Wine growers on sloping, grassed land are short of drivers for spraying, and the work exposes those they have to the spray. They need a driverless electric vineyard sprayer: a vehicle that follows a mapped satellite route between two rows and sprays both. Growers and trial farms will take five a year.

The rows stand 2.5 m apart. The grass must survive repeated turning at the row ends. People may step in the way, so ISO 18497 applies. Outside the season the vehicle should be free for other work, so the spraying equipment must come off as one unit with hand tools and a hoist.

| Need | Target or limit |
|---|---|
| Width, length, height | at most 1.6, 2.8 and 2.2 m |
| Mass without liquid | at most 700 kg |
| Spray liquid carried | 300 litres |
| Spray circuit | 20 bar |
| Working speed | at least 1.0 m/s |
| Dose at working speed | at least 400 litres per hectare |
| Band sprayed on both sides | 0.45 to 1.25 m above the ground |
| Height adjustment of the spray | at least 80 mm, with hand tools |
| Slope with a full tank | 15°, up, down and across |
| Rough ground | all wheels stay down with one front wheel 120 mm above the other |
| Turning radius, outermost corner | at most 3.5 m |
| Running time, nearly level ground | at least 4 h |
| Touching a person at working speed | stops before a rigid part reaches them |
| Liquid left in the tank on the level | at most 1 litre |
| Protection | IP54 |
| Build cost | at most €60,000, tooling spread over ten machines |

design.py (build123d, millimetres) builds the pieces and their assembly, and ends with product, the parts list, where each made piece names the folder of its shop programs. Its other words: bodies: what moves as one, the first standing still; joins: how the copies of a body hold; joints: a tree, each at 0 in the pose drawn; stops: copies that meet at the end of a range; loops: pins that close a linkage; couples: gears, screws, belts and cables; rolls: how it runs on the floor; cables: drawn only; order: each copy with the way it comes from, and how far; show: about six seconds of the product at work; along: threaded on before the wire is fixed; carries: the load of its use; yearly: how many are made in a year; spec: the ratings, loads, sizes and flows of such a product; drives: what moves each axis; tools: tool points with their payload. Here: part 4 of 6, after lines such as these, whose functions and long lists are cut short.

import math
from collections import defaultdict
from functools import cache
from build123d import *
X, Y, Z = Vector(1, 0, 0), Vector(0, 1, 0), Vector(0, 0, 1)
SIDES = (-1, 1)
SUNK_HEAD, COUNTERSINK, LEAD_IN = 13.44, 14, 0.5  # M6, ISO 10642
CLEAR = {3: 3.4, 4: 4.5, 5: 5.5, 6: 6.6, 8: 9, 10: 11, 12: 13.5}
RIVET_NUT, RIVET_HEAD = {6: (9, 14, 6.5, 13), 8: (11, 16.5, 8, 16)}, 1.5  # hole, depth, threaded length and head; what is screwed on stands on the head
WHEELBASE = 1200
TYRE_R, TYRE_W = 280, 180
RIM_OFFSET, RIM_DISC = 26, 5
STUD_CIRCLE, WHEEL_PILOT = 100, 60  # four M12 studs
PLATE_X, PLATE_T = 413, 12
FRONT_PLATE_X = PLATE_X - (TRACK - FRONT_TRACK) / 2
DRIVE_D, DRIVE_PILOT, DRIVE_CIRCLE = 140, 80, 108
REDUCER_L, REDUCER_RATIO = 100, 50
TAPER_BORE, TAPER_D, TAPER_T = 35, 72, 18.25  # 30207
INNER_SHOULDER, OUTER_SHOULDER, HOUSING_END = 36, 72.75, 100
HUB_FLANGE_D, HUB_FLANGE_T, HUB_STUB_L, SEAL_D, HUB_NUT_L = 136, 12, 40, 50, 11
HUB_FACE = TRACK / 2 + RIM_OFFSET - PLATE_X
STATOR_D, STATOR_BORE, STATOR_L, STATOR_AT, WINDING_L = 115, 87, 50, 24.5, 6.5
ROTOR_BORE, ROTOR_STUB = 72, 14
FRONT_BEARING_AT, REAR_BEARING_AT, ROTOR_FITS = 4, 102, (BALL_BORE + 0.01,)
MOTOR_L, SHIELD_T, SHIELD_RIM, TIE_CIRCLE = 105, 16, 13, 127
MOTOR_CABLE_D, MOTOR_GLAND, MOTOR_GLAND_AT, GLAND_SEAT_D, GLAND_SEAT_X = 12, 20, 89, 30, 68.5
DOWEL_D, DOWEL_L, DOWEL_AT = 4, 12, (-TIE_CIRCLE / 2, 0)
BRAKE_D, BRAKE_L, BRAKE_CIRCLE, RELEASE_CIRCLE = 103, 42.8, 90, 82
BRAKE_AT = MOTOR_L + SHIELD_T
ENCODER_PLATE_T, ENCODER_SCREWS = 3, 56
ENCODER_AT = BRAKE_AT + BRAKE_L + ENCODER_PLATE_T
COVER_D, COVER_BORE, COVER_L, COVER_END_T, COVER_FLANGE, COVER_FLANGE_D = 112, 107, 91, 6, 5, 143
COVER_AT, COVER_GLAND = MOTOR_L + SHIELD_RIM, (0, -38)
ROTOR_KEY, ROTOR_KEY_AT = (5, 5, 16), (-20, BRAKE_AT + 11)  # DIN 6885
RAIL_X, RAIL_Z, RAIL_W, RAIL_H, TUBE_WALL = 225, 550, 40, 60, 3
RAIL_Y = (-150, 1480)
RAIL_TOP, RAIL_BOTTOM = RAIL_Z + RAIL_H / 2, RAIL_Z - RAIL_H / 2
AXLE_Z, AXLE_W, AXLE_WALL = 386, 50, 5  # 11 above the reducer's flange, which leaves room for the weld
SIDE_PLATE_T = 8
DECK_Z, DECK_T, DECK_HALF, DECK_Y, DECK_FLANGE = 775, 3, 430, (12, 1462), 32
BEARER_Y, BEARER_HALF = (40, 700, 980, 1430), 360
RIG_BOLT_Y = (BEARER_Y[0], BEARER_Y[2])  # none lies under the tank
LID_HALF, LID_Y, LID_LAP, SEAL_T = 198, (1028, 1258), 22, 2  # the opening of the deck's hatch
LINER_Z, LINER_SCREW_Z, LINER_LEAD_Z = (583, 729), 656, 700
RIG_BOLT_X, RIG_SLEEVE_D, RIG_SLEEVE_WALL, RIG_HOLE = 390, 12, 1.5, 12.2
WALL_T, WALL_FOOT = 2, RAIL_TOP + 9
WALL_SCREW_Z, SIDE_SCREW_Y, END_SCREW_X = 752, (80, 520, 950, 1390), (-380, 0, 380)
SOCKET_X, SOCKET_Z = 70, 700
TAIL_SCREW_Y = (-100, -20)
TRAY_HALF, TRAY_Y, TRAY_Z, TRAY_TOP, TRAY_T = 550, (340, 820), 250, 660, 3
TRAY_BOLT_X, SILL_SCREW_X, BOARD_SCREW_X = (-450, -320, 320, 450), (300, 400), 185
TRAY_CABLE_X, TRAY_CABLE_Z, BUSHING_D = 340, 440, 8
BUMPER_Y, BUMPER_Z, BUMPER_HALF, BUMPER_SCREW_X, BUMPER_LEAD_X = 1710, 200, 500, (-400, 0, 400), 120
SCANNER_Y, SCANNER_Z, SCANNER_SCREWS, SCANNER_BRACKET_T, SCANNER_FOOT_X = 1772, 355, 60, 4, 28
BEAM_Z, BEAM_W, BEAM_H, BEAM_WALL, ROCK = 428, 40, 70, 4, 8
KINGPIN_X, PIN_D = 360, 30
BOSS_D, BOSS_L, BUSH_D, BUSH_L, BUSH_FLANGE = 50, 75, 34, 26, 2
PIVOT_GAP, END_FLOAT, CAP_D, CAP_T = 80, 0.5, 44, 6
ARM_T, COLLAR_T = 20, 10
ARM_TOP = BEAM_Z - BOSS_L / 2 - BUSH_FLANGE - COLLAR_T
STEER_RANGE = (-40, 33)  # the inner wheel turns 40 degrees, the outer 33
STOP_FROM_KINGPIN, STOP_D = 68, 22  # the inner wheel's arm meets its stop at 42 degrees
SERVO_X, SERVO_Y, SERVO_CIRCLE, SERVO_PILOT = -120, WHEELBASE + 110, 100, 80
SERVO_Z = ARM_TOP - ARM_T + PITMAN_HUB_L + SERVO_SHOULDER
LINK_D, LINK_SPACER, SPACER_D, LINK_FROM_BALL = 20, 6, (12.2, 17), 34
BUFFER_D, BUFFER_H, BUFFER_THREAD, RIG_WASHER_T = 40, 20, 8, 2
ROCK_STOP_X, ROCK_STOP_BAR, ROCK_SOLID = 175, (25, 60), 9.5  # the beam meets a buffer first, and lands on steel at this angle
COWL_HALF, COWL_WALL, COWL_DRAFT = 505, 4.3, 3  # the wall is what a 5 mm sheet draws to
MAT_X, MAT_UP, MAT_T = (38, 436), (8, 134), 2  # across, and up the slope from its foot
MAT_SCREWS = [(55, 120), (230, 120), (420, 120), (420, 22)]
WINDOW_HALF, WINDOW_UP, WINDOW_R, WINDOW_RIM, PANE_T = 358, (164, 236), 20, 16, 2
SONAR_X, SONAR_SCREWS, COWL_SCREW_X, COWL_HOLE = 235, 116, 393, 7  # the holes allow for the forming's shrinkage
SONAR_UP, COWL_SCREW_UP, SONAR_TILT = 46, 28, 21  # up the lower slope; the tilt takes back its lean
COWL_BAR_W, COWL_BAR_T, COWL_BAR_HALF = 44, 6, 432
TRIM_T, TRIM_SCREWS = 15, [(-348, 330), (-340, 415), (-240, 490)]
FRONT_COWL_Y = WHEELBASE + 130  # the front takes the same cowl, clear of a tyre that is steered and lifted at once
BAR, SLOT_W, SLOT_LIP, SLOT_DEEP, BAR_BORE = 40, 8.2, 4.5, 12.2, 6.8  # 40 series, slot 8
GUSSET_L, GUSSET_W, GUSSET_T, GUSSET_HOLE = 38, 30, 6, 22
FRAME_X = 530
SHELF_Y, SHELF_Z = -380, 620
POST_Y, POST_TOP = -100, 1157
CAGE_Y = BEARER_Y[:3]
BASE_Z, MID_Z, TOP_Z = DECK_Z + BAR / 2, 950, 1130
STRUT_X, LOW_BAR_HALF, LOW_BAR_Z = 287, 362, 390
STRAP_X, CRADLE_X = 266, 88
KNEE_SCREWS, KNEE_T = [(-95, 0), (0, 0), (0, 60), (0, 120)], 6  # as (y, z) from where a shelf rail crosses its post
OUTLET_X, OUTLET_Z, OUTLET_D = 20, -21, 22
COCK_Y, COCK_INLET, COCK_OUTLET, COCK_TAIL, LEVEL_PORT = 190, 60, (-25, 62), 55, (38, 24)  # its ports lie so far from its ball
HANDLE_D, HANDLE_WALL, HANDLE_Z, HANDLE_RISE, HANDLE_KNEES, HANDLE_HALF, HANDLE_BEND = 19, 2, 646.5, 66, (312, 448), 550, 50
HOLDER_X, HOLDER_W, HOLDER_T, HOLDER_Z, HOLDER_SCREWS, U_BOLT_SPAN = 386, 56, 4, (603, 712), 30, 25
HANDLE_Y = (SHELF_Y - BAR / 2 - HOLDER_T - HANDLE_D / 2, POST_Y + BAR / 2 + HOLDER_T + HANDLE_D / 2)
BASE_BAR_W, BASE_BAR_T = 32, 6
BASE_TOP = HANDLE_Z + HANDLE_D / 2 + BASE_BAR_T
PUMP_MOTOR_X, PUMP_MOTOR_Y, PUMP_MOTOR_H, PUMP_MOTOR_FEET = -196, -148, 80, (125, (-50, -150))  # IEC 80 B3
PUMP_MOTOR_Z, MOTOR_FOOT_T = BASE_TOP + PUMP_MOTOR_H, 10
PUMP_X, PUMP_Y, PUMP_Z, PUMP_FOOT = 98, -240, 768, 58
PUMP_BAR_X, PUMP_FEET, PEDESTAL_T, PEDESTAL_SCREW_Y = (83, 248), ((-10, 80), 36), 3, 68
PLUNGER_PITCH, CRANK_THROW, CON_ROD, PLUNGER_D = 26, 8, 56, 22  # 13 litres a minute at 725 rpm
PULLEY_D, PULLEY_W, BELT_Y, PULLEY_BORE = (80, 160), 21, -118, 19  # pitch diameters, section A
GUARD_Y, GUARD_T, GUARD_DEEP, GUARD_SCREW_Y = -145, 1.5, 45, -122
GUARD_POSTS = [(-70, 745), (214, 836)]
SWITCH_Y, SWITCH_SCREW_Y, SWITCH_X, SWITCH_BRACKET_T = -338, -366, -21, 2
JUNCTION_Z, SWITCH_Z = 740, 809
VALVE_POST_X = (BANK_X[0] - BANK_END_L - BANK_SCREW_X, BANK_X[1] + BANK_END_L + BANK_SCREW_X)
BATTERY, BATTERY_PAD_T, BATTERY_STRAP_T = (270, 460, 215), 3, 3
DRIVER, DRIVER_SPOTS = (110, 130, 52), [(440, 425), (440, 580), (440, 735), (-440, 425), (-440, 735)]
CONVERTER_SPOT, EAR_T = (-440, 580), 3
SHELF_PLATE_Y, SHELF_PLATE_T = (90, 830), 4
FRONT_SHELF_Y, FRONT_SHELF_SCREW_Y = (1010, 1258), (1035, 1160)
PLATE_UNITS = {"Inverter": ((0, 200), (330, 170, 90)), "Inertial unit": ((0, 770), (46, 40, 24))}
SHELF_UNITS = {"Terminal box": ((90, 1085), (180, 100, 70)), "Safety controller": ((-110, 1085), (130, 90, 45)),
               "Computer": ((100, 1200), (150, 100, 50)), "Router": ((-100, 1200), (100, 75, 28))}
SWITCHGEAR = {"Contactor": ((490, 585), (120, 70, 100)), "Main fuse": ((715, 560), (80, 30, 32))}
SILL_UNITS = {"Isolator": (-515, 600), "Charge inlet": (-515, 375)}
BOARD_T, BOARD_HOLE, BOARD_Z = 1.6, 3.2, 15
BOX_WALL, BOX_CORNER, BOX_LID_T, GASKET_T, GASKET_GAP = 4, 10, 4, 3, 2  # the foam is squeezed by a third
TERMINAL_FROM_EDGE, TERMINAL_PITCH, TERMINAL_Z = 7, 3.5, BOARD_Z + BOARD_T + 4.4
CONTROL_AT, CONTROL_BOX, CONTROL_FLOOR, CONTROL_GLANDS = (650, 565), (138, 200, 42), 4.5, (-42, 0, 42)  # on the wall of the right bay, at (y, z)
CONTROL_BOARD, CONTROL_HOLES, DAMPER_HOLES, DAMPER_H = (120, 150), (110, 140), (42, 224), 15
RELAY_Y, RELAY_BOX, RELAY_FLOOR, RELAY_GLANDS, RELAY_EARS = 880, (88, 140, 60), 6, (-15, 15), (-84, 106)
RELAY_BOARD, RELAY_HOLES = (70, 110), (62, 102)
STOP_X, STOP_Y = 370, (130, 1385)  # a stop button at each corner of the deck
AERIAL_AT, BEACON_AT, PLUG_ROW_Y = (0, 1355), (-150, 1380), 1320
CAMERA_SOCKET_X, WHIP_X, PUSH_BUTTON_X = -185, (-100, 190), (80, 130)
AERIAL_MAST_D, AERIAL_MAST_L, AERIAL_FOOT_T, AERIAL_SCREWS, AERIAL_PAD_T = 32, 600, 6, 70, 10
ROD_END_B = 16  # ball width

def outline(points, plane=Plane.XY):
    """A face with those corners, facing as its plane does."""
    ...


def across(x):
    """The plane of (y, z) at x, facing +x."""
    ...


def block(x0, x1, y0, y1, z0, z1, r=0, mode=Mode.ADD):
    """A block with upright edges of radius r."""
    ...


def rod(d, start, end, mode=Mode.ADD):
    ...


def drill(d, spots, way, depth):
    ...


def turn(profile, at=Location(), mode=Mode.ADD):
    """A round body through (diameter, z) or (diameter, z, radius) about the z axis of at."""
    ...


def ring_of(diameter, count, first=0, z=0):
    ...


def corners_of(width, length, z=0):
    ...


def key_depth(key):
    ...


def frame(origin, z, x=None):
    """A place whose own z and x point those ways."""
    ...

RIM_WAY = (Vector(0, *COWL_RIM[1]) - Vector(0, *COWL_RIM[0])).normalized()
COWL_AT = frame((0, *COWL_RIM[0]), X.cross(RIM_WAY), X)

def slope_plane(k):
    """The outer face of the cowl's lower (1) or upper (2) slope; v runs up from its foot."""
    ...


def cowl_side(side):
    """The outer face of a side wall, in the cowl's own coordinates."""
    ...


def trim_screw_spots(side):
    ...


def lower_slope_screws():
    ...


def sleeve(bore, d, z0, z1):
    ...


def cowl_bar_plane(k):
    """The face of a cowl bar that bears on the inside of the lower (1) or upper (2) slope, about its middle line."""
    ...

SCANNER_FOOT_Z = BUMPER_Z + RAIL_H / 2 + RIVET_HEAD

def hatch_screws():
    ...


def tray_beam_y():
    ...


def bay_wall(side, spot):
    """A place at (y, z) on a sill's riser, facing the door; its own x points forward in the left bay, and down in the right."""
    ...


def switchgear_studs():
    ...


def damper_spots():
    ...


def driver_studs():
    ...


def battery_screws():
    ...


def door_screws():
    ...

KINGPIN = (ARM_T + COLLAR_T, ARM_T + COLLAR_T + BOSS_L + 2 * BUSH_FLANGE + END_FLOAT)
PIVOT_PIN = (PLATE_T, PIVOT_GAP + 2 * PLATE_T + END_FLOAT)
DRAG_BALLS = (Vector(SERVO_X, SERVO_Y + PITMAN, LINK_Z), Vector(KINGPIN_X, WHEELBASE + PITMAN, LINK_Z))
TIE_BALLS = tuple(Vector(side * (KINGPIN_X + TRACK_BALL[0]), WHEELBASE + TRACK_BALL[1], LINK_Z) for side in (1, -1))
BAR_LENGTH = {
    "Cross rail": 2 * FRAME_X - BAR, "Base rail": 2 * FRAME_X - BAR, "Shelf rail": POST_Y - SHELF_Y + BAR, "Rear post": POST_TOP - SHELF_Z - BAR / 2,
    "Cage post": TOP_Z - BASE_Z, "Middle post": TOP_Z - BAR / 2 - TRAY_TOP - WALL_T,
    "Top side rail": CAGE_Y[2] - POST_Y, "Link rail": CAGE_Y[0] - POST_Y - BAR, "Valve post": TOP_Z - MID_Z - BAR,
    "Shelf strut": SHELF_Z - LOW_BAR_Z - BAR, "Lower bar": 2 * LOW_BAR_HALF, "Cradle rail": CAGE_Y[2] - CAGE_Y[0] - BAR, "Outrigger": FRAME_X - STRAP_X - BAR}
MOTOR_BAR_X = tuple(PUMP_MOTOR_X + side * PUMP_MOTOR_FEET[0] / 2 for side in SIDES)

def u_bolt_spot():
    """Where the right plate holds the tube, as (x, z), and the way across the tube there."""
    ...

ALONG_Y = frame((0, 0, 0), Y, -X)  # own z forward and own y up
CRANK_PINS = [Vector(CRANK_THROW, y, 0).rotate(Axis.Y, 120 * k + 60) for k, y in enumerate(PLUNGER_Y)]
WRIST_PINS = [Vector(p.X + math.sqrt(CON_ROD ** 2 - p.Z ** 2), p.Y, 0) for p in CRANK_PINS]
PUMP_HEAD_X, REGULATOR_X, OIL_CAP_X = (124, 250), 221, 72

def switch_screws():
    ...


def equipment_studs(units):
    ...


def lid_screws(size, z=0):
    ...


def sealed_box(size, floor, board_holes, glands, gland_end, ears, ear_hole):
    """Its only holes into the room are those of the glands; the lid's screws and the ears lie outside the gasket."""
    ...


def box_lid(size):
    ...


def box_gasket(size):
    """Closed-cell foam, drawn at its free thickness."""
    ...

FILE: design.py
def make_relay_box():
    return sealed_box(RELAY_BOX, RELAY_FLOOR, RELAY_HOLES, RELAY_GLANDS, 1, [(0, y, 0) for y in RELAY_EARS], CLEAR[8])


def make_relay_lid():
    return box_lid(RELAY_BOX)


def make_relay_gasket():
    return box_gasket(RELAY_BOX)


def bare_board(size, holes):
    with BuildPart() as board:
        block(-size[0] / 2, size[0] / 2, -size[1] / 2, size[1] / 2, 0, BOARD_T)
        drill(BOARD_HOLE, corners_of(*holes), Z, BOARD_T)
    return board.part


def make_controller_board():
    return bare_board(CONTROL_BOARD, CONTROL_HOLES)


def make_valve_board():
    return bare_board(RELAY_BOARD, RELAY_HOLES)


def panel_barrel():
    """The M22 barrel of a panel unit, whose panel is z = 0."""
    turn([(0, -30), (19, -30), (19, -14), (22, -14), (22, 0), (30, 0), (30, 4), (0, 4)])


def make_stop_button_body():
    with BuildPart() as body:
        panel_barrel()
        turn([(0, 0), (56, 0), (56, 2), (30, 3), (28, 18), (0, 18)])
    return body.part


def make_stop_button_head():
    with BuildPart() as head:
        turn([(0, 18), (20, 18), (20, 24), (40, 25), (40, 36, 6), (0, 38)])
    return head.part


def make_isolator():
    with BuildPart() as isolator:
        panel_barrel()
        rod(26, (0, 0, 4), (0, 0, 20))
        block(-26, 26, -5, 5, 20, 36, 4)
    return isolator.part


def make_panel_socket():
    with BuildPart() as socket:
        panel_barrel()
        turn([(0, 4), (26, 4), (26, 12), (31, 12), (31, 28), (24, 30), (20, 50), (0, 50)])
    return socket.part


def make_push_button():
    with BuildPart() as push:
        panel_barrel()
        turn([(0, 4), (29, 4), (29, 11), (24, 11), (23, 14, 2), (0, 14)])
    return push.part


def make_warning_beacon():
    with BuildPart() as beacon:
        panel_barrel()
        turn([(0, 4), (50, 4), (50, 24), (47, 24), (45, 64, 12), (0, 64)])
    return beacon.part


def make_whip_aerial():
    with BuildPart() as whip:
        panel_barrel()
        turn([(0, 4), (26, 4), (22, 30), (14, 34), (14, 110), (7, 120), (5, 600, 2), (0, 600)])
    return whip.part


def make_aerial_foot():
    with BuildPart() as foot:
        block(-48, 48, -48, 48, 0, AERIAL_FOOT_T, 8)
        drill(CLEAR[6], corners_of(AERIAL_SCREWS, AERIAL_SCREWS), Z, AERIAL_FOOT_T)
        drill(AERIAL_MAST_D - 2 * TUBE_WALL, [(0, 0, 0)], Z, AERIAL_FOOT_T)
    return foot.part


def make_aerial_mast():
    return sleeve(AERIAL_MAST_D - 2 * TUBE_WALL, AERIAL_MAST_D, 0, AERIAL_MAST_L)


def make_satellite_aerial():
    """It clamps on the mast, whose top is z = 0."""
    with BuildPart() as aerial:
        turn([(32, -30), (42, -30), (42, 2), (150, 12), (150, 24, 4), (100, 52, 50), (0, 56), (0, 0), (32, 0)])
    return aerial.part


def make_laser_scanner():
    with BuildPart() as scanner:
        block(-42, 42, -42, 42, 0, 30, 12)
        turn([(0, 30), (78, 30), (70, 66), (78, 66), (78, 82, 6), (0, 82)])
        drill(5, corners_of(SCANNER_SCREWS, SCANNER_SCREWS), Z, 12)
    return scanner.part


def make_sonar():
    """A twin-transducer range sensor; y = 0 is its row of screws. The transducers are tilted to look level, under the rig's lower bar."""
    with BuildPart() as sonar:
        extrude(outline([(-46, 6), (-46, -34, 18), (46, -34, 18), (46, 6)]), 18, taper=6)
        block(-SONAR_SCREWS / 2 - 8, SONAR_SCREWS / 2 + 8, -7, 7, 0, 3, 6)
        for side in SIDES:
            turn([(0, 0), (20, 0), (20, 14), (15, 14), (15, 13), (0, 13)], Pos(side * 26, -15, 12) * Rot(SONAR_TILT, 0, 0))
        block(-14, 14, -19, -11, 18, 20)
        drill(CLEAR[5], [(side * SONAR_SCREWS / 2, 0, 0) for side in SIDES], Z, 3)
    return sonar.part


# ======================================================================== where the pieces go, and in which order

places, bodies, joins, fasteners = defaultdict(list), {"chassis": []}, [], {}
joints, couples, drives, wheels, tyres = [], [], [], [], []


def xyz(vector):
    return [round(v, 4) + 0.0 for v in Vector(vector)]


def fastener(kind, standard, size, finish="zinc steel"):
    fasteners[f"{kind} {size}"] = {"bought": f"{standard} {size}", "finish": finish}
    return f"{kind} {size}"


def socket(d, length):
    return fastener("Socket screw", "ISO4762", f"M{d}x{length}")


def button(d, length):
    return fastener("Button screw", "ISO7380", f"M{d}x{length}", "stainless steel")


def bolt(d, length):
    return fastener("Hex bolt", "ISO4017", f"M{d}x{length}")


def sunk(d, length):
    return fastener("Sunk screw", "ISO10642", f"M{d}x{length}")


def tapping(d, length):
    return fastener("Tapping screw", "TAPPING", f"{d}x{length}", "stainless steel")


def lock_nut(d):
    return fastener("Lock nut", "ISO10511", f"M{d}")


def thin_nut(d):
    return fastener("Thin nut", "ISO4035", f"M{d}")


def threaded_rod(d, length):
    return fastener("Threaded rod", "ROD", f"M{d}x{length}", "stainless steel")


CLINCH_NUT, CLINCH_STUD, FOOT_WASHER = fastener("Clinch nut", "CLINCH", "M5"), fastener("Clinch stud", "STUD", "M5x15"), fastener("Plain washer", "ISO7089", "M8")
DOWEL = fastener("Dowel pin", "ISO2338", f"{DOWEL_D}x{DOWEL_L}", "ground steel")


class Bench:
    """One stage of assembly. Places and ways are given in its own coordinates, and pieces join its body unless told otherwise."""

    def __init__(self, name, body="chassis", at=Location()):
        self.name, self.body, self.at, self.steps = name, body, at, []

    def way(self, way):
        return xyz((self.at * Pos(Vector(way).normalized())).position - self.at.position)

    def place(self, piece, at=Location(), body=None):
        places[piece].append(self.at * at)
        copy = f"{piece}-{len(places[piece])}"
        bodies.setdefault(body or self.body, []).append(copy)
        return copy

    def step(self, copies, way=None, travel=0, **how):
        self.steps.append({"put": copies, **({"from": self.way(way), "travel": travel} if way is not None else {}), **how})

    def put(self, piece, at=Location(), way=None, travel=60, body=None, joined=(), by="weld", **how):
        copy = self.place(piece, at, body)
        self.step([copy], way, travel, **how)
        joins.extend([copy, other, by] for other in joined)
        return copy

    def unit(self, parts, at=Location(), way=None, travel=60):
        """The parts of one bought unit, each a piece or (piece, body) or (piece, body, place)."""
        parts = [(part, None) if isinstance(part, str) else part for part in parts]
        copies = [self.place(part[0], at * (part[2] if len(part) > 2 else Location()), part[1]) for part in parts]
        self.step(copies, way, travel)
        return copies

    def fasten(self, piece, spots, way, body=None, further=0):
        """Screws or nuts that bear on those spots, and come from that way. A metric screw that has no lock nut is set in threadlocker."""
        length = piece.split()[-1].partition("x")[2]
        travel = float(length) + 3 if length else 25
        copies = [self.place(piece, frame(spot, way), body) for spot in spots]
        self.step(copies, way, travel + further)
        return copies

    def embed(self, piece, spots, way, sheet, by="press", back=False):
        """Clinch and rivet fasteners, set in a coated sheet or tube from that way; a stud points back through it."""
        copies = [self.place(piece, frame(spot, -way if back else way)) for spot in spots]
        self.step(copies, way, 18 if back or by == "crimp" else 4)
        joins.extend([copy, sheet, by] for copy in copies)

    def take(self, bench, way=None, travel=60, **how):
        self.steps.append({"group": bench.name, "steps": bench.steps})
        self.step(["@" + bench.name], way, travel, **how)


def hinge(name, on, moves, at, axis, **more):
    joints.append({"name": name, "type": "hinge", "on": on, "moves": moves, "at": xyz(at), "axis": xyz(axis), **more})


def hand(side):
    return "right" if side > 0 else "left"


def drive_frame(side, y):
    return frame((side * (FRONT_PLATE_X if y else PLATE_X), y, TYRE_R), X * side, Y * side)


def turned_to(side):
    return Rot(0, 0, 90 - 90 * side)


ENDS = {"rear": Location(), "front": Pos(0, FRONT_COWL_Y, 0) * Rot(0, 0, 180)}
line = Bench("vehicle")


def weld_chassis():
    """MIG fillet welds throughout, in a jig; the rivet nuts are set once it is coated."""
    left = line.put("Chassis rail", Pos(-RAIL_X, 0, RAIL_Z))
    members = [line.put("Cross member", Pos(0, y, RAIL_Z), X, joined=[left]) for y in (RAIL_Y[0] + 30, RAIL_Y[1] - 30)]
    pivot = Bench("pivot bracket")  # welded first, and reamed through both plates while it is still small
    member = pivot.put("Pivot member", Pos(0, WHEELBASE, RAIL_Z))
    for side in SIDES:
        pivot.put("Pivot plate", frame((0, WHEELBASE + side * PIVOT_GAP / 2, BEAM_Z), Y * side, X * -side), Y * side, joined=[member])
        pivot.put("Rock stop", Pos(side * ROCK_STOP_X, WHEELBASE, RAIL_BOTTOM) * turned_to(side), -Z, joined=[member])
    line.take(pivot, X)
    joins.append([member, left, "weld"])
    rails = {-1: left, 1: line.put("Chassis rail", Pos(RAIL_X, 0, RAIL_Z), X, joined=[*members, member])}
    beams = [line.put("Tray beam", Pos(0, y, RAIL_BOTTOM - RAIL_W / 2) * turned_to(side), -Z, joined=rails.values()) for y, side in zip(tray_beam_y(), SIDES)]
    plates = {(end, side): line.put(f"{end.title()} side plate", across(side * (RAIL_X + (RAIL_W + SIDE_PLATE_T) / 2) - SIDE_PLATE_T / 2).location, X * side, joined=[rails[side]])
              for end in ENDS for side in SIDES}
    axle = line.put("Rear axle", Pos(0, 0, AXLE_Z), -Z, 80, joined=[plates["rear", side] for side in SIDES])
    for side in SIDES:
        line.put("Drive plate", drive_frame(side, 0), X * side, joined=[axle])  # the jig holds it by its finished bore
    line.put("Tow eye", across(-PLATE_T / 2).location, -Y - Z, joined=[axle])
    for (end, at), flip in zip(ENDS.items(), (1, -1)):
        lower, upper = (at * cowl_bar_plane(k).location for k in (1, 2))
        line.put("Lower cowl bar", lower, Plane(lower).z_dir, joined=[plates[end, side] for side in SIDES])
        for side in SIDES:
            line.put("Upper cowl bar", upper * turned_to(side), Plane(upper).z_dir, joined=[plates[end, side * flip]])
    bumper = line.put("Bumper bar", Pos(0, BUMPER_Y, BUMPER_Z), Y, joined=[plates["front", side] for side in SIDES])
    posts = {(side, y): line.put("Deck post", Pos(side * RAIL_X, y, RAIL_TOP) * turned_to(side), Z, joined=[rails[side]]) for y in BEARER_Y for side in SIDES}
    bearers = {y: line.put("Deck bearer", Pos(0, y, DECK_Z - DECK_T - RAIL_W / 2), Z, joined=[posts[side, y] for side in SIDES]) for y in BEARER_Y}
    for y in (*RIG_BOLT_Y, BEARER_Y[-1]):
        for side in SIDES:
            line.put("Mounting pad", Pos(side * RIG_BOLT_X, y, DECK_Z - DECK_T), X * side, joined=[bearers[y]])
    line.put("Aerial pad", Pos(*AERIAL_AT, DECK_Z - DECK_T), -Y, joined=[bearers[BEARER_Y[-1]]])
    for (side, y), post in posts.items():
        line.embed("Rivet nut M6", [(side * (RAIL_X + RAIL_W / 2), y, LINER_SCREW_Z)], X * side, post, "crimp")
    line.embed("Rivet nut M6", [(side * SCANNER_FOOT_X, BUMPER_Y, BUMPER_Z + RAIL_H / 2) for side in SIDES], Z, bumper, "crimp")
    for beam, y, side in zip(beams, tray_beam_y(), SIDES):
        line.embed("Rivet nut M8", [(x, y + side * RAIL_W / 2, RAIL_BOTTOM - RAIL_W / 2) for x in TRAY_BOLT_X], Y * side, beam, "crimp")
        line.embed("Rivet nut M6", [(k * x, y, RAIL_BOTTOM) for k in SIDES for x in (*SILL_SCREW_X, BOARD_SCREW_X)], Z, beam, "crimp")
    for side, rail in rails.items():
        line.embed("Rivet nut M6", [(side * RAIL_X, y, RAIL_TOP) for y in (*TAIL_SCREW_Y, *FRONT_SHELF_SCREW_Y)], Z, rail, "crimp")


def cap_pin(bench, spot, way, body=None):
    bench.put("Pin cap", frame(spot, way), way, 20, body)
    bench.fasten(button(10, 20), [spot + way * CAP_T], way, body)


def steering_link(bench, piece, balls, arms):
    """A rod with a rod end at each end, screwed to two arms."""
    body, along = piece.lower(), (balls[1] - balls[0]).normalized()
    link = Bench(body, body)
    link.put(piece, frame(balls[0] + along * LINK_FROM_BALL, along))
    for ball, arm, way in zip(balls, arms, (along, -along)):
        end = Bench(f"{body} end at the {arm}", body)
        end.unit(["Rod end body", ("Rod end ball", arm)], frame(ball, -way, way.cross(Z)))
        end.put(thin_nut(12), frame(ball + way * LINK_FROM_BALL, -way), way, 30)
        link.take(end, -way, 25)
        bench.put("Link spacer", Pos(ball.X, ball.Y, ARM_TOP), Z, 10, arm)
    bench.take(link, Z, 30)
    for ball, arm in zip(balls, arms):
        bench.fasten(socket(12, 40), [ball + Z * ROD_END_B / 2], Z, arm)
    hinge(body, arms[0], body, balls[0], Z)


def build_front_axle():
    axle, centre = Bench("front axle", "front beam"), Vector(0, WHEELBASE, BEAM_Z)
    beam = axle.put("Front beam", Pos(centre))
    seats = [(centre, Y, Y), *[(centre + X * side * KINGPIN_X, Z, X * side) for side in SIDES]]
    bosses = [axle.put("Beam boss", frame(spot, axis), way, 70, joined=[beam]) for spot, axis, way in seats]
    axle.put("Servo bracket", Pos(SERVO_X, SERVO_Y, SERVO_Z - PLATE_T), Y, joined=[beam])
    for side in SIDES:
        axle.put("Steering stop", Pos(side * (KINGPIN_X - STOP_FROM_KINGPIN), WHEELBASE, ARM_TOP - ARM_T), -Z, 120, joined=[beam])
    for boss, (spot, axis, _) in zip(bosses, seats):
        for way in (axis, -axis):
            axle.put("Pivot bush", frame(spot + way * BOSS_L / 2, way), way, 30, joined=[boss], by="press")
    hinge("beam rock", "chassis", "front beam", centre, Y, range=[-ROCK, ROCK], holds_by="load")
    for side in SIDES:
        body, foot = f"{hand(side)} knuckle", Vector(side * KINGPIN_X, WHEELBASE, ARM_TOP - ARM_T)
        knuckle = Bench(body, body)
        arm = knuckle.put("Knuckle arm", frame(foot + Z * ARM_T * (side < 0), Z * side, X * side))
        knuckle.put("Drive plate", drive_frame(side, WHEELBASE), X * side, joined=[arm])
        collar = knuckle.put("Knuckle collar", Pos(foot + Z * ARM_T), Z, joined=[arm])
        knuckle.put("Kingpin", Pos(foot), -Z, 125, joined=[arm, collar], by="press")
        axle.take(knuckle, -Z, 125)
        cap_pin(axle, foot + Z * KINGPIN[1], Z, body)
        hinge(f"{hand(side)} kingpin", "front beam", body, foot, Z)
    servo = Vector(SERVO_X, SERVO_Y, SERVO_Z)
    parts = axle.unit(["Servo case", ("Servo output", "pitman arm")], Pos(servo), Z, 70)
    axle.fasten(socket(10, 25), [servo + p for p in ring_of(SERVO_CIRCLE, 4, 45, -PLATE_T)], -Z)
    pitman = Bench("pitman arm", "pitman arm", Pos(SERVO_X, SERVO_Y, ARM_TOP - ARM_T))
    pitman.put("Pitman hub", Location(), Z, 30, joined=[pitman.put("Pitman arm")])
    axle.take(pitman, -Z, 65)
    cap_pin(axle, Vector(SERVO_X, SERVO_Y, ARM_TOP - ARM_T), -Z, "pitman arm")
    hinge("steering", "front beam", "pitman arm", servo, Z, range=list(STEER_RANGE))
    drives.append({"joint": "steering", "by": parts, "rated": 200, "peak": 400, "speed": 20, "brake": True})
    steering_link(axle, "Drag link", DRAG_BALLS, ("pitman arm", "right knuckle"))
    steering_link(axle, "Tie rod", TIE_BALLS, ("right knuckle", "left knuckle"))

    for side in SIDES:
        for piece in ("Rig washer", "Rubber buffer"):
            line.put(piece, Pos(side * RAIL_X, WHEELBASE, RAIL_BOTTOM - RIG_WASHER_T), -Z, 20)
    line.fasten(socket(8, 12), [(side * RAIL_X, WHEELBASE, RAIL_BOTTOM + TUBE_WALL) for side in SIDES], Z, further=RAIL_H)
    line.take(axle, -Z, 350)
    line.put("Pivot pin", frame(centre + Y * (PIVOT_GAP / 2 + PLATE_T), -Y), Y, 110, joined=["Pivot plate-2"], by="press")
    cap_pin(line, centre + Y * (PIVOT_GAP / 2 + PLATE_T - PIVOT_PIN[1]), -Y)


def ball_bearing(bench, z, way, fixed):
    return bench.unit(["Ball bearing inner", ("Ball bearing outer", fixed)], Pos(0, 0, z), way, 100)


def build_motor(name, at, fixed):
    """Housing, stator, rotor in two bearings, brake and encoder; the faces from reducer to cover are closed with liquid gasket."""
    spinning = f"{name} rotor"
    rotor, motor = Bench(spinning, spinning, at), Bench(f"{name} motor", fixed, at)
    shaft = rotor.put("Rotor shaft")
    ring = rotor.put("Rotor ring", Pos(0, 0, STATOR_AT), Z, 150, joined=[shaft], by="glue")
    for z, way in ((FRONT_BEARING_AT, -Z), (REAR_BEARING_AT, Z)):
        joins.append([ball_bearing(rotor, z, way, fixed)[0], shaft, "press"])
    for z in ROTOR_KEY_AT:
        rotor.put("Rotor key", Pos(0, ROTOR_STUB / 2 - key_depth(ROTOR_KEY), z), Y, 45, joined=[shaft], by="press")
    housing = motor.put("Motor housing")
    stack, _ = motor.unit(["Stator stack", "Stator windings"], Pos(0, 0, STATOR_AT), Z, 70)
    joins.append([stack, housing, "glue"])
    motor.take(rotor, Z, 120)
    motor.put(DOWEL, Pos(*DOWEL_AT, MOTOR_L - DOWEL_L / 2), Z, 10, joined=[housing], by="press")
    motor.put("End shield", Location(), Z, 90)
    motor.fasten(socket(5, 25), ring_of(TIE_CIRCLE, 2, 90, COVER_AT), Z)
    motor.unit(["Brake body", ("Brake disc", spinning)], Pos(0, 0, BRAKE_AT), Z, 70)
    motor.put("Encoder plate", Pos(0, 0, BRAKE_AT + BRAKE_L), Z, 30)
    motor.fasten(socket(5, 55), ring_of(BRAKE_CIRCLE, 3, 90, ENCODER_AT), Z)
    _, hub = motor.unit(["Encoder body", ("Encoder hub", spinning)], Pos(0, 0, ENCODER_AT), Z, 25)
    joins.append([hub, shaft, "clamp"])
    motor.fasten(socket(3, 6), ring_of(ENCODER_SCREWS, 2, 0, ENCODER_AT + 3), Z)
    motor.put("Brake cover", Location(), Z, 75)
    motor.fasten(socket(4, 12), ring_of(TIE_CIRCLE, 4, 22.5, COVER_AT + COVER_FLANGE), Z)
    motor.fasten("Release plug", ring_of(RELEASE_CIRCLE, 2, 0, COVER_AT + COVER_L), Z)
    motor.put("Cable gland", Pos(*COVER_GLAND, COVER_AT + COVER_L), Z, 12)
    motor.put("Motor gland", frame((GLAND_SEAT_X, 0, MOTOR_GLAND_AT), X), X, 12)
    return motor, [stack, ring]


def build_hub(name, at, fixed):
    turning = f"{name} wheel"
    housing, hub = Bench(f"{name} housing", fixed, at), Bench(f"{name} hub", turning, at)
    shell = housing.put("Bearing housing")
    seats = [(Pos(0, 0, OUTER_SHOULDER), Z), (Pos(0, 0, INNER_SHOULDER) * Rot(180, 0, 0), -Z)]
    for seat, way in seats:
        housing.put("Taper cup", seat, way, 40, joined=[shell], by="press")
    outer = housing.put("Taper cone", seats[0][0], Z, 40, turning)
    housing.put("Hub seal", Pos(0, 0, HOUSING_END - 8), Z, 15, joined=[shell], by="press")
    shaft = hub.put("Hub shaft")
    for spot in ring_of(STUD_CIRCLE, 4, 0, HUB_FACE - HUB_FLANGE_T):
        hub.put("Wheel stud", Pos(spot), -Z, 45, joined=[shaft], by="press")
    hub.take(housing, -Z, 150)
    inner = hub.put("Taper cone", seats[1][0], -Z, 85)
    joins.extend([cone, shaft, "press"] for cone in (outer, inner))
    hub.put("Hub nut", Pos(0, 0, INNER_SHOULDER - TAPER_T - HUB_NUT_L), -Z, 65)
    return hub


def motor_frame(side, y):
    """Its x, where the power lead leaves, points to the middle of the vehicle."""
    return frame(drive_frame(side, y).position - X * side * REDUCER_L, X * -side, -Y if y else Y)


def fit_drive(side, y):
    name = f"{'front' if y else 'rear'} {hand(side)}"
    fixed, wheel, rotor = f"{hand(side)} knuckle" if y else "chassis", f"{name} wheel", f"{name} rotor"
    corner, inner = Bench(name, fixed, drive_frame(side, y)), motor_frame(side, y)
    key_turn = Rot(0, 0, 0 if Plane(inner).y_dir.Z > 0 else 180)
    _, output, sun = corner.unit(["Reducer case", ("Reducer output", wheel), ("Reducer input", rotor, key_turn)], Location(), -Z, 20)
    corner.fasten(sunk(6, 20), ring_of(DRIVE_CIRCLE, 2, 0, PLATE_T - (COUNTERSINK - SUNK_HEAD) / 2), Z)
    corner.take(build_hub(name, corner.at, fixed), Z, 60)
    corner.fasten(socket(10, 40), ring_of(DRIVE_CIRCLE, 4, 45, 2 * PLATE_T), Z)
    motor, by = build_motor(name, inner, fixed)
    corner.take(motor, -Z, 40)
    for way in SIDES:  # from below, beside the cover
        spots = [p for p in ring_of(TIE_CIRCLE, 4, 45, -REDUCER_L - COVER_AT) if p.X * way > 0]
        corner.step([corner.place(socket(6, 130), frame(p, -Z)) for p in spots], path=[[-side * 138, 0, 0], [0, side * way * 30, 0], [0, 0, -170]])
    line.steps += corner.steps
    hinge(wheel, fixed, wheel, corner.at.position, -X)
    hinge(rotor, fixed, rotor, corner.at.position, -X)
    couples.append({"follows": rotor, "drive": wheel, "ratio": REDUCER_RATIO, "between": [sun, output], "unit": True})
    drives.append({"joint": wheel, "by": by, "rated": 340, "peak": 600, "speed": 342, "brake": True})
    wheels.append((side, y, wheel))


def fit_wheels():
    for side, y, body in wheels:
        corner = Bench(body, body, drive_frame(side, y))
        tread = Pos(0, 0, HUB_FACE - RIM_OFFSET) * Rot(0, 90 - 90 * side, 0)
        _, tyre = corner.unit([("Rim", body, Pos(0, 0, HUB_FACE)), ("Tyre", body, tread)], Location(), Z, 160)
        corner.fasten("Wheel nut", ring_of(STUD_CIRCLE, 4, 0, HUB_FACE + RIM_DISC), Z)
        line.steps += corner.steps
        tyres.append([body, tyre])


def build_tray():
    tray, floor = Bench("battery tray", at=Pos(0, 0, TRAY_Z)), TRAY_T
    pan = tray.put("Tray")
    ends = [tray.put("Tray end", frame((0, y, 0), way, Z.cross(way)), way, joined=[pan]) for y, way in zip(TRAY_Y, (-Y, Y))]
    tray.embed(CLINCH_STUD, driver_studs(), -Z, pan, back=True)
    for side in SIDES:
        tray.embed(CLINCH_NUT, [(side * (TRAY_HALF - TRAY_T), y, z - TRAY_Z) for y, z in door_screws()], -X * side, pan)
    for y, way in zip(TRAY_Y, (-Y, Y)):
        for side in SIDES:
            tray.put("Grommet", frame((side * TRAY_CABLE_X, y, TRAY_CABLE_Z - TRAY_Z), way), way, 15)
    middle = sum(TRAY_Y) / 2
    tray.put("Battery pad", Pos(0, middle, floor), Z, 280, joined=[pan], by="glue")
    for end, y, way in zip(ends, TRAY_Y, (Y, -Y)):
        tray.put("Rubber strip", frame((0, y, 100), way, Z), way, 20, joined=[end], by="glue")
    for side in SIDES:
        tray.put("Battery", Pos(side * BATTERY[0] / 2, middle, floor + BATTERY_PAD_T), Z, 280)
    tray.put("Battery strap", Pos(0, middle, floor), Z, 280)
    tray.fasten(button(8, 20), [(*p, 0) for p in battery_screws()], -Z)
    tray.fasten(lock_nut(8), [(*p, floor + BATTERY_STRAP_T) for p in battery_screws()], Z)
    for piece, spot in (*[("Motor driver", spot) for spot in DRIVER_SPOTS], ("Converter", CONVERTER_SPOT)):
        tray.put(piece, Pos(*spot, floor), Z, 280)
    tray.fasten(lock_nut(5), [p + Z * (floor + EAR_T) for p in driver_studs()], Z)
    line.take(tray, -Z, 430)
    for y, way in zip(TRAY_Y, (-Y, Y)):
        spots = [Vector(x, y, RAIL_BOTTOM - RAIL_W / 2) for x in TRAY_BOLT_X]
        line.fasten(bolt(8, 25), [p + way * TRAY_T for p in spots], way)
        line.step([line.place("Tray shim", frame(p, -way, way.cross(Z))) for p in spots], Z, 40)


def fit_glands(bench, spots, way, wall):
    for spot in spots:
        bench.put("Cable gland", frame(spot, way), way, 12)
        bench.put("Gland nut", frame(Vector(spot) - way * wall, -way), -way, 8)


def filled_box(title, at, board, size, holes, glands, gland_end):
    box, high = Bench(f"{title.lower()} box", at=at), size[2]
    shell = box.put(f"{title} box")
    fit_glands(box, [(x, gland_end * size[1] / 2, TERMINAL_Z) for x in glands], Y * gland_end, BOX_WALL)
    box.put(board, Pos(0, 0, BOARD_Z), Z)
    box.fasten(tapping(2.9, 9.5), corners_of(*holes, BOARD_Z + BOARD_T), Z)
    box.put(f"{title} gasket", Pos(0, 0, high), Z, 10, joined=[shell], by="glue")
    box.put(f"{title} lid", Pos(0, 0, high + GASKET_GAP), Z, 10)
    box.fasten(tapping(2.9, 13), lid_screws(size, high + GASKET_GAP + BOX_LID_T), Z)
    return box


SHELF_TOP, FRONT_SHELF_TOP = (z + RIVET_HEAD + SHELF_PLATE_T for z in (RAIL_BOTTOM, RAIL_TOP))
LINER_X = RAIL_X + RAIL_W / 2 + RIVET_HEAD
CONTROL_PLACE = bay_wall(1, CONTROL_AT) * Pos(0, 0, DAMPER_H)


def loaded_plate(piece, top, units):
    plate = Bench(piece.lower(), at=Pos(0, 0, top - SHELF_PLATE_T))
    plate.embed(CLINCH_STUD, equipment_studs(units), -Z, plate.put(piece), back=True)
    for name, (spot, _) in units.items():
        plate.put(name, Pos(*spot, SHELF_PLATE_T), Z, 20)
    plate.fasten(lock_nut(5), [p + Z * (SHELF_PLATE_T + EAR_T) for p in equipment_studs(units)], Z)
    return plate


def build_equipment():
    line.take(loaded_plate("Equipment plate", SHELF_TOP, PLATE_UNITS), path=[[0, 0, 75], [0, -1400, 0]])
    line.fasten(button(6, 20), [(side * BOARD_SCREW_X, y, SHELF_TOP) for side in SIDES for y in tray_beam_y()], Z)
    line.take(loaded_plate("Front shelf", FRONT_SHELF_TOP, SHELF_UNITS), Z, 220)
    line.fasten(button(6, 20), [(side * RAIL_X, y, FRONT_SHELF_TOP) for side in SIDES for y in FRONT_SHELF_SCREW_Y], Z)


def fit_bush(bench, spot, way, sheet):
    bench.put("Cable bush", frame(spot, way), way, 8, joined=[sheet], by="press")


def panel_unit(bench, parts, spot, way, sheet):
    bench.unit(parts, frame(spot, way), way, 35)
    bench.put("Panel nut", frame(Vector(spot) - way * sheet, -way), -way, 32)


def fit_sills():
    left, right = Bench("left sill"), Bench("right sill")
    left.embed(CLINCH_STUD, [p + X * WALL_T for p in switchgear_studs()], X, left.put("Left sill"), back=True)
    for unit, spot in SILL_UNITS.items():
        panel_unit(left, [unit], (*spot, TRAY_TOP + WALL_T), Z, WALL_T)
    right.put("Right sill")
    right.fasten("Box damper", damper_spots(), X)
    right.fasten(lock_nut(4), [p - X * WALL_T for p in damper_spots()], -X)
    for side, bench in zip(SIDES, (left, right)):
        line.take(bench, path=[[0, 0, 150], [side * 330, 0, 0]])
    line.fasten(button(6, 20), [(side * x, y, RAIL_BOTTOM + RIVET_HEAD + WALL_T) for side in SIDES for x in SILL_SCREW_X for y in tray_beam_y()], Z)


def side_sheet(side, x, thickness):
    """The place of a sheet that is drawn in (y, z), and lies outside that x."""
    return across(side * (x + thickness / 2) - thickness / 2).location


def fill_bays():
    """Fuse, contactor and control box go in through the doors, and are changed the same way."""
    for name, (spot, _) in SWITCHGEAR.items():
        line.put(name, bay_wall(-1, spot), -X, 130)
    line.fasten(lock_nut(5), [p - X * EAR_T for p in switchgear_studs()], -X)
    line.take(filled_box("Control", CONTROL_PLACE, "Controller board", CONTROL_BOX, CONTROL_HOLES, CONTROL_GLANDS, -1), X, 130)
    line.fasten(socket(4, 8), [p + X * (DAMPER_H + CONTROL_FLOOR) for p in damper_spots()], X)
    for side in SIDES:
        line.put("Door gasket", side_sheet(side, TRAY_HALF, SEAL_T), X * side, 20, joined=["Tray-1"], by="glue")
        line.put("Bay door", side_sheet(side, TRAY_HALF + SEAL_T, WALL_T), X * side, 20)
        line.fasten(button(5, 10), [(side * (TRAY_HALF + SEAL_T + WALL_T), y, z) for y, z in door_screws()], X * side)


def fit_liners():
    for side in SIDES:
        liner = line.put("Arch liner", side_sheet(side, LINER_X, WALL_T), path=[[side * 20, 0, 0], [0, 900, 0]])
        line.fasten(button(6, 20), [(side * (LINER_X + WALL_T), y, LINER_SCREW_Z) for y in BEARER_Y], X * side)
        for y in STOP_Y:
            fit_bush(line, (side * (LINER_X + WALL_T), y, LINER_LEAD_Z), X * side, liner)


def close_body():
    line.put("Tail plate", Pos(0, 0, RAIL_TOP + RIVET_HEAD), Z, 40)
    line.fasten(button(6, 20), [(side * RAIL_X, y, RAIL_TOP + RIVET_HEAD + WALL_T) for side in SIDES for y in TAIL_SCREW_Y], Z)

    deck, screw_z = Bench("deck", at=Pos(0, 0, DECK_Z)), WALL_SCREW_Z - DECK_Z
    sheet = deck.put("Deck")
    for side, y in zip(SIDES, DECK_Y):
        deck.embed(CLINCH_NUT, [(side * (DECK_HALF - DECK_T), along, screw_z) for along in SIDE_SCREW_Y], -X * side, sheet)
        deck.embed(CLINCH_NUT, [(x, y - side * DECK_T, screw_z) for x in END_SCREW_X], -Y * side, sheet)
    deck.embed(CLINCH_NUT, [p - Z * DECK_T for p in hatch_screws()], -Z, sheet)
    fit_bush(deck, (*AERIAL_AT, -DECK_T), -Z, sheet)
    deck.put("Grommet", Pos(OUTLET_X, COCK_Y, -DECK_T), Z, 15)
    for y in STOP_Y:
        for side in SIDES:
            panel_unit(deck, ["Stop button body", "Stop button head"], (side * STOP_X, y, 0), Z, DECK_T)
    for unit, spots in (("Camera socket", [CAMERA_SOCKET_X]), ("Whip aerial", WHIP_X), ("Push button", PUSH_BUTTON_X)):
        for x in spots:
            panel_unit(deck, [unit], (x, PLUG_ROW_Y, 0), Z, DECK_T)
    panel_unit(deck, ["Warning beacon"], (*BEACON_AT, 0), Z, DECK_T)
    line.take(deck, Z, 80)
    line.put("Hatch gasket", deck.at, Z, 20, joined=[sheet], by="glue")
    line.put("Deck hatch", deck.at * Pos(0, 0, SEAL_T), Z, 20)
    line.fasten(button(5, 12), [p + Z * (DECK_Z + SEAL_T + DECK_T) for p in hatch_screws()], Z)
    line.fasten(button(8, 20), [(side * RIG_BOLT_X, BEARER_Y[-1], DECK_Z) for side in SIDES], Z)
    mast = Bench("aerial", at=deck.at * Pos(*AERIAL_AT))
    tube = mast.put("Aerial mast", Pos(0, 0, AERIAL_FOOT_T), Z, joined=[mast.put("Aerial foot")])
    mast.put("Satellite aerial", Pos(0, 0, AERIAL_FOOT_T + AERIAL_MAST_L), Z, 40, joined=[tube], by="clamp")
    line.take(mast, Z, 20)
    line.fasten(socket(6, 20), [Vector(*AERIAL_AT, DECK_Z + AERIAL_FOOT_T) + p for p in corners_of(AERIAL_SCREWS, AERIAL_SCREWS)], Z)

    for side in SIDES:
        line.put("Side wall", side_sheet(side, DECK_HALF, WALL_T), X * side, 40)
        line.fasten(button(5, 8), [(side * (DECK_HALF + WALL_T), y, WALL_SCREW_Z) for y in SIDE_SCREW_Y], X * side)
    for end, y, way, units in zip(ENDS, DECK_Y, (-Y, Y), (("Rig signal socket", "Rig power socket"), ())):
        wall = Bench(f"{end} wall")
        wall.put(f"{end.title()} wall", frame((0, y, 0), way, Z.cross(way)))
        for side, unit in zip(SIDES, units):
            panel_unit(wall, [unit], Vector(side * SOCKET_X, y, SOCKET_Z) + way * WALL_T, way, WALL_T)
        line.take(wall, way, 60)
        line.fasten(button(5, 8), [Vector(x, y, WALL_SCREW_Z) + way * WALL_T for x in END_SCREW_X], way)

def fit_bumper():
    scanner = Bench("scanner")
    scanner.put("Scanner bracket")
    scanner.put("Laser scanner", Pos(0, SCANNER_Y, SCANNER_Z), Z, 20)
    scanner.fasten(button(5, 12), [Vector(0, SCANNER_Y, SCANNER_Z - SCANNER_BRACKET_T) + p for p in corners_of(SCANNER_SCREWS, SCANNER_SCREWS)], -Z)
    line.take(scanner, Y, 120)
    line.fasten(button(6, 20), [(side * SCANNER_FOOT_X, BUMPER_Y, SCANNER_FOOT_Z + SCANNER_BRACKET_T) for side in SIDES], Z)
    line.put("Safety edge", Pos(0, BUMPER_Y + RAIL_W / 2, BUMPER_Z), Y, 140)
    line.fasten(socket(6, 12), [(x, BUMPER_Y + RAIL_W / 2 - TUBE_WALL, BUMPER_Z) for x in BUMPER_SCREW_X], -Y, further=RAIL_W)
    fit_bush(line, (BUMPER_LEAD_X, BUMPER_Y - RAIL_W / 2, BUMPER_Z), -Y, "Bumper bar-1")


def fit_cowl(end):
    cowl, on_body = Bench(f"{end} cowl", at=ENDS[end]), Bench(end, at=ENDS[end])
    lower, upper = slope_plane(1), slope_plane(2)
    for side in SIDES:
        fit_bush(on_body, cowl_bar_plane(1).from_local_coords((side * SONAR_X, 0, -COWL_BAR_T)), -lower.z_dir, f"Lower cowl bar-{1 + (end == 'front')}")
    shell = cowl.put("Cowl", COWL_AT)
    cowl.put("Window pane", upper.offset(-COWL_WALL - PANE_T).location, -upper.z_dir, 30, joined=[shell], by="glue")
    cowl.put("Window rim", upper.location, upper.z_dir, 30, joined=[shell], by="glue")
    for side in SIDES:
        cowl.put("Step mat", upper.location * (Location() if side > 0 else Pos(0, 0, MAT_T) * Rot(0, 180, 0)), upper.z_dir, 60, joined=[shell], by="glue")
        wall = Plane(COWL_AT * cowl_side(side).location)
        cowl.put("Arch trim", frame(wall.origin + wall.z_dir * TRIM_T * (side < 0), wall.z_dir * side, RIM_WAY), wall.z_dir, 20)
        spots = [(COWL_AT * Pos(p)).position for p in trim_screw_spots(side)]
        cowl.fasten(button(4, 25), [p + wall.z_dir * TRIM_T for p in spots], wall.z_dir)
        cowl.fasten(lock_nut(4), [p - wall.z_dir * COWL_WALL for p in spots], -wall.z_dir, further=-17)
    on_mat = lambda screws, z: [upper.from_local_coords((side * x, up, z)) for side in SIDES for x, up in screws]
    cowl.fasten(button(5, 16), on_mat(MAT_SCREWS[3:], MAT_T), upper.z_dir)
    cowl.fasten(lock_nut(5), on_mat(MAT_SCREWS[3:], -COWL_WALL), -upper.z_dir)
    on_body.take(cowl, Plane(COWL_AT).z_dir, 150)
    on_body.fasten(button(5, 12), on_mat(MAT_SCREWS[:3], MAT_T), upper.z_dir)
    for side in SIDES:
        on_body.put("Sonar", lower.location * Pos(side * SONAR_X, SONAR_UP), lower.z_dir, 40)
    for screws, length, z in zip(lower_slope_screws(), (16, 12), (3, 0)):
        on_body.fasten(button(5, length), [lower.from_local_coords((*p, z)) for p in screws], lower.z_dir)
    line.steps += on_body.steps


class Bar:
    """A frame bar; its slot nuts slide in from the end before it is fitted."""

    def __init__(self, bench, piece, centre, axis, way=None, travel=60, x=None):
        self.centre, self.axis, self.nuts, self.half = Vector(centre), axis, [], BAR_LENGTH[piece] / 2
        loading = Bench(f"{piece.lower()} {len(places[piece]) + 1}")
        self.copy = loading.put(piece, frame(centre, axis, x))
        loading.step(self.nuts, axis, BAR_LENGTH[piece] + 20)
        bench.take(loading, way, travel)

    def nut(self, near, face):
        """Puts a nut in that face, level with a point; returns the spot on the face."""
        spot = self.centre + self.axis * (Vector(near) - self.centre).dot(self.axis) + face * BAR / 2
        self.nuts.append(line.place("Slot nut", frame(spot, face, self.axis)))
        return spot

    def cap(self, bench, end):
        bench.put("End cap", frame(self.centre + self.axis * end * self.half, self.axis * end, Z), self.axis * end, 15, joined=[self.copy], by="press")


def brace(bench, first, u, second, v):
    """A gusset whose legs run along the first bar toward u and along the second toward v."""
    crossing = first.centre + u * (second.centre - first.centre).dot(u)
    corner = crossing + (u + v) * BAR / 2
    bench.put("Gusset", frame(corner, u.cross(v), u), u + v, 25)
    for bar, along, face in ((first, u, v), (second, v, u)):
        bench.fasten(button(8, 16), [bar.nut(corner + along * GUSSET_HOLE, face) + face * GUSSET_T], face, further=28)


def build_pump():
    pump = Bench("pump on its pedestal", at=Pos(PUMP_X, PUMP_Y, PUMP_Z))
    pump.put("Pedestal", Pos(0, 0, BASE_TOP - PUMP_Z))
    works = []
    for k, (big, small) in enumerate(zip(CRANK_PINS, WRIST_PINS), 1):
        works += [("Connecting rod", f"rod {k}", frame(big, (small - big).cross(Y), small - big)), ("Plunger", f"plunger {k}", Pos(small))]
        hinge(f"rod {k}", "pump crank", f"rod {k}", pump.at.position + big, Y)
        joints.append({"name": f"plunger {k}", "type": "slide", "on": "chassis", "moves": f"plunger {k}", "at": xyz(pump.at.position + small), "axis": xyz(X),
                       "range": [round(CON_ROD + way * CRANK_THROW - small.X, 2) for way in SIDES]})
    # The knob, which sets the relief valve, and the cock's lever turn on the pump as sold, but are drawn fixed and open
    case, head, cap, cock, lever, *_ = pump.unit(["Crankcase", "Pump head", "Crank cap", "Pump cock", "Pump lever", ("Oil cap", None, Pos(OIL_CAP_X, 0, 0)),
                                                  ("Pressure knob", None, Pos(REGULATOR_X, -18, 0)), ("Crankshaft", "pump crank"), *works], Location(), Z, 60)
    joins.extend([[head, case, "press"], [cap, case, "press"], [lever, cock, "press"]])  # the pump's maker pilots and screws these on
    pump.fasten(socket(8, 16), [(x, side * PUMP_FEET[1] / 2, -PUMP_FOOT - PEDESTAL_T) for x in PUMP_FEET[0] for side in SIDES], -Z)
    hinge("pump crank", "chassis", "pump crank", pump.at.position, Y)
    return pump


def build_pump_set():
    pump_set, under = Bench("pump set"), BASE_TOP - BASE_BAR_T
    tubes = [pump_set.put("Carrying tube", Pos(0, y, HANDLE_Z), way) for y, way in zip(HANDLE_Y, (None, Y))]
    for piece, spots in (("Motor bar", MOTOR_BAR_X), ("Pump bar", PUMP_BAR_X)):
        for x in spots:
            pump_set.put(piece, Pos(x, 0, BASE_TOP), Z, joined=tubes)
    for tube, y in zip(tubes, HANDLE_Y):
        for side in SIDES:
            pump_set.put("Grip", frame((side * HANDLE_HALF, y, HANDLE_Z + HANDLE_RISE), X * side), X * side, 90, joined=[tube], by="press")
    switch = Bench("switch", at=Pos(0, SWITCH_Y, 0))
    switch.put("Switch bracket")
    switch.put("Junction box", Pos(SWITCH_X, 0, JUNCTION_Z), -Y)
    switch.unit(["Switch case", "On button", "Off button"], Pos(SWITCH_X, 0, SWITCH_Z), -Y)
    switch.fasten(socket(4, 8), [(x, SWITCH_BRACKET_T, z) for x, z in switch_screws()], Y)
    pump_set.take(switch, Z, 30)
    pump_set.fasten(button(6, 8), [(x, SWITCH_SCREW_Y, BASE_TOP + SWITCH_BRACKET_T) for x in (MOTOR_BAR_X[1], PUMP_BAR_X[0])], Z)
    shaft = Vector(PUMP_MOTOR_X, PUMP_MOTOR_Y, PUMP_MOTOR_Z)
    motor = pump_set.unit(["Pump motor case", ("Pump motor rotor", "pump motor")], Pos(shaft), Z, 180)
    for x, side in zip(MOTOR_BAR_X, SIDES):
        for piece, z in ((FOOT_WASHER, MOTOR_FOOT_T), (lock_nut(8), MOTOR_FOOT_T + 1.6)):
            pump_set.step([pump_set.place(piece, Pos(x, PUMP_MOTOR_Y + y, BASE_TOP + z)) for y in PUMP_MOTOR_FEET[1]], X * side, 25)
    pump_set.fasten(socket(8, 30), [(x, PUMP_MOTOR_Y + y, under) for x in MOTOR_BAR_X for y in PUMP_MOTOR_FEET[1]], -Z)
    hinge("pump motor", "chassis", "pump motor", shaft, Y)
    drives.append({"joint": "pump motor", "by": motor, "rated": 4.9, "peak": 11, "speed": 8700})
    pump_set.take(build_pump(), Z, 180)
    feet = [Vector(x, PUMP_Y + side * PEDESTAL_SCREW_Y, under) for x in PUMP_BAR_X for side in SIDES]
    for foot in feet:  # the nuts slide in along the pedestal's feet, and a spanner holds them from there
        pump_set.put(lock_nut(8), frame(foot + Z * (BASE_BAR_T + PEDESTAL_T), Z), X if foot.X > PUMP_X else -X, 60)
    pump_set.fasten(button(8, 20), feet, -Z)

    guard = Bench("guard plate", at=Pos(0, GUARD_Y, 0))
    guard.put("Guard plate")
    guard.fasten("Guard post", [(x, GUARD_T, z) for x, z in GUARD_POSTS], Y)
    guard.fasten(button(6, 10), [(x, 0, z) for x, z in GUARD_POSTS], -Y)
    pump_set.take(guard, Y, 50)
    pump_set.fasten(button(6, 8), [(x, GUARD_SCREW_Y, BASE_TOP + GUARD_T) for x in (MOTOR_BAR_X[0], PUMP_BAR_X[1])], Z)
    for piece, x, z, body in (("Motor pulley", PUMP_MOTOR_X, PUMP_MOTOR_Z, "pump motor"), ("Pump pulley", PUMP_X, PUMP_Z, "pump crank")):
        end = Vector(x, BELT_Y + PULLEY_W / 2, z)
        pump_set.put(piece, Pos(x, BELT_Y, z) * ALONG_Y, Y, 45, body)
        pump_set.put("Pulley washer", frame(end, Y), Y, 10, body)
        pump_set.fasten(button(6, 12), [end + Y * 2], Y, body)
    belt = pump_set.put("V belt", Pos(0, BELT_Y, 0), in_place="wound")
    couples.append({"follows": "pump crank", "drive": "pump motor", "between": ["Pump pulley-1", "Motor pulley-1"], "belt": belt})
    cover_y = GUARD_Y + GUARD_DEEP + 2 * GUARD_T
    pump_set.put("Guard cover", Pos(0, cover_y, 0), Y, 60)
    pump_set.fasten(button(6, 10), [(x, cover_y, z) for x, z in GUARD_POSTS], Y)

    spot, way = u_bolt_spot()
    for y, inward in zip(HANDLE_Y, (Y, -Y)):
        for side in SIDES:
            held, athwart = Vector(side * spot.X, y, spot.Y), Vector(side * way.X, 0, way.Y)
            pump_set.put("Tube holder", frame(Vector(side * HOLDER_X, y, 0) + inward * (HANDLE_D + HOLDER_T) / 2, Y * -side, X * side), X * side, 30)
            pump_set.put("U bolt", frame(held, athwart.cross(-inward), athwart), -inward, 40)
            pump_set.fasten(lock_nut(6), [held + athwart * (k * U_BOLT_SPAN / 2) + inward * (HANDLE_D / 2 + HOLDER_T) for k in SIDES], inward)
    return pump_set


def build_frame():
    """Returns the bars that other things are fixed to."""
    rig, bars = Bench("rig frame"), {}
    back = Bar(rig, "Cross rail", (0, SHELF_Y, SHELF_Z), X)
    front = Bar(rig, "Cross rail", (0, POST_Y, SHELF_Z), X, Y)
    low = Bar(rig, "Lower bar", (0, SHELF_Y, LOW_BAR_Z), X, -Z)
    for side in SIDES:
        out = X * side
        bars["shelf", side] = Bar(rig, "Shelf rail", (side * FRAME_X, (SHELF_Y + POST_Y) / 2, SHELF_Z), Y, out, x=Z)
        brace(rig, back, -out, bars["shelf", side], Y)
        bars["shelf", side].cap(rig, -1)
        strut = Bar(rig, "Shelf strut", (side * STRUT_X, SHELF_Y, (SHELF_Z + LOW_BAR_Z) / 2), Z, -Y)
        brace(rig, back, -out, strut, -Z)
        brace(rig, low, -out, strut, Z)
        low.cap(rig, side)
    rig.take(build_pump_set(), Z, 120)
    for rail, face in ((back, -Y), (front, Y)):
        rig.fasten(button(8, 14), [rail.nut(X * (side * HOLDER_X + k * HOLDER_SCREWS / 2), face) + face * HOLDER_T for side in SIDES for k in SIDES], face)

    for side in SIDES:
        post = bars["post", side] = Bar(rig, "Rear post", (side * FRAME_X, POST_Y, POST_TOP - BAR_LENGTH["Rear post"] / 2), Z, Z, 120)
        brace(rig, bars["shelf", side], -Y, post, Z)
        brace(rig, front, X * -side, post, Z)
        corner = Vector(side * FRAME_X, POST_Y, SHELF_Z)
        rig.fasten("Rig washer", [corner - Z * BAR / 2], -Z)
        rig.fasten(button(8, 70), [corner - Z * (BAR / 2 + RIG_WASHER_T)], -Z)
        rig.put("Shelf plate", Pos(0, POST_Y, SHELF_Z) * side_sheet(side, FRAME_X + BAR / 2, KNEE_T), X * side, 20)
        rig.fasten(button(8, 16), [(post if z else bars["shelf", side]).nut(corner + Vector(0, y, z), X * side) + X * side * KNEE_T for y, z in KNEE_SCREWS], X * side)
    middle, top = bars["middle"], bars["top"] = [Bar(rig, "Cross rail", (0, POST_Y, z), X, Y) for z in (MID_Z, TOP_Z)]
    for x, side in zip(VALVE_POST_X, SIDES):
        post = bars["valve", side] = Bar(rig, "Valve post", (x, POST_Y, (MID_Z + TOP_Z) / 2), Z, Y)
        for way in (X, -X):
            brace(rig, middle, way, post, Z)
        brace(rig, top, X * -side, post, -Z)
    for side in SIDES:
        brace(rig, top, X * -side, bars["post", side], -Z)
        brace(rig, middle, X * -side, bars["post", side], -Z)
    brace(rig, middle, -X, bars["post", 1], Z)

    rear = Bar(rig, "Base rail", (0, CAGE_Y[0], BASE_Z), X, Y, x=Z)
    fore = Bar(rig, "Base rail", (0, CAGE_Y[2], BASE_Z), X, Y, x=Z)
    for side in SIDES:
        out, rear_post = X * side, bars["post", side]
        for x in (CRADLE_X, STRAP_X):
            cradle = bars["cradle", side * x] = Bar(rig, "Cradle rail", (side * x, (CAGE_Y[0] + CAGE_Y[2]) / 2, BASE_Z), Y, Z)
            brace(rig, rear, -out, cradle, Y)
            brace(rig, fore, -out, cradle, -Y)
        outrigger = Bar(rig, "Outrigger", (side * (STRAP_X + FRAME_X) / 2, CAGE_Y[1], BASE_Z), out, out)
        brace(rig, outrigger, out, cradle, -Y)
        posts = [Bar(rig, piece, (side * FRAME_X, y, TOP_Z - (BAR + BAR_LENGTH[piece]) / 2), Z, out) for piece, y in zip(("Cage post", "Middle post", "Cage post"), CAGE_Y)]
        rail = bars["side", side] = Bar(rig, "Top side rail", (side * FRAME_X, (POST_Y + CAGE_Y[2] + BAR) / 2, TOP_Z), Y, Z)
        bars["cage", side] = posts[1]
        for post, base, way in zip(posts, (rear, outrigger, fore), (Y, -Y, -Y)):
            brace(rig, base, -out, post, Z)
            brace(rig, rail, way, post, -Z)
        brace(rig, rail, Y, rear_post, -Z)
        for z, way in ((MID_Z, -Z), (BASE_Z, Z)):
            link = Bar(rig, "Link rail", (side * FRAME_X, (POST_Y + CAGE_Y[0]) / 2, z), Y, out)
            brace(rig, link, Y, rear_post, way)
            brace(rig, link, -Y, posts[0], Z)
    line.take(rig, Z, 450)
    spots = [Vector(side * RIG_BOLT_X, y, DECK_Z + BAR) for side in SIDES for y in RIG_BOLT_Y]
    line.fasten("Rig sleeve", spots, Z, further=20)
    line.fasten("Rig washer", spots, Z)
    line.fasten(bolt(8, 60), [p + Z * RIG_WASHER_T for p in spots], Z)
    return bars
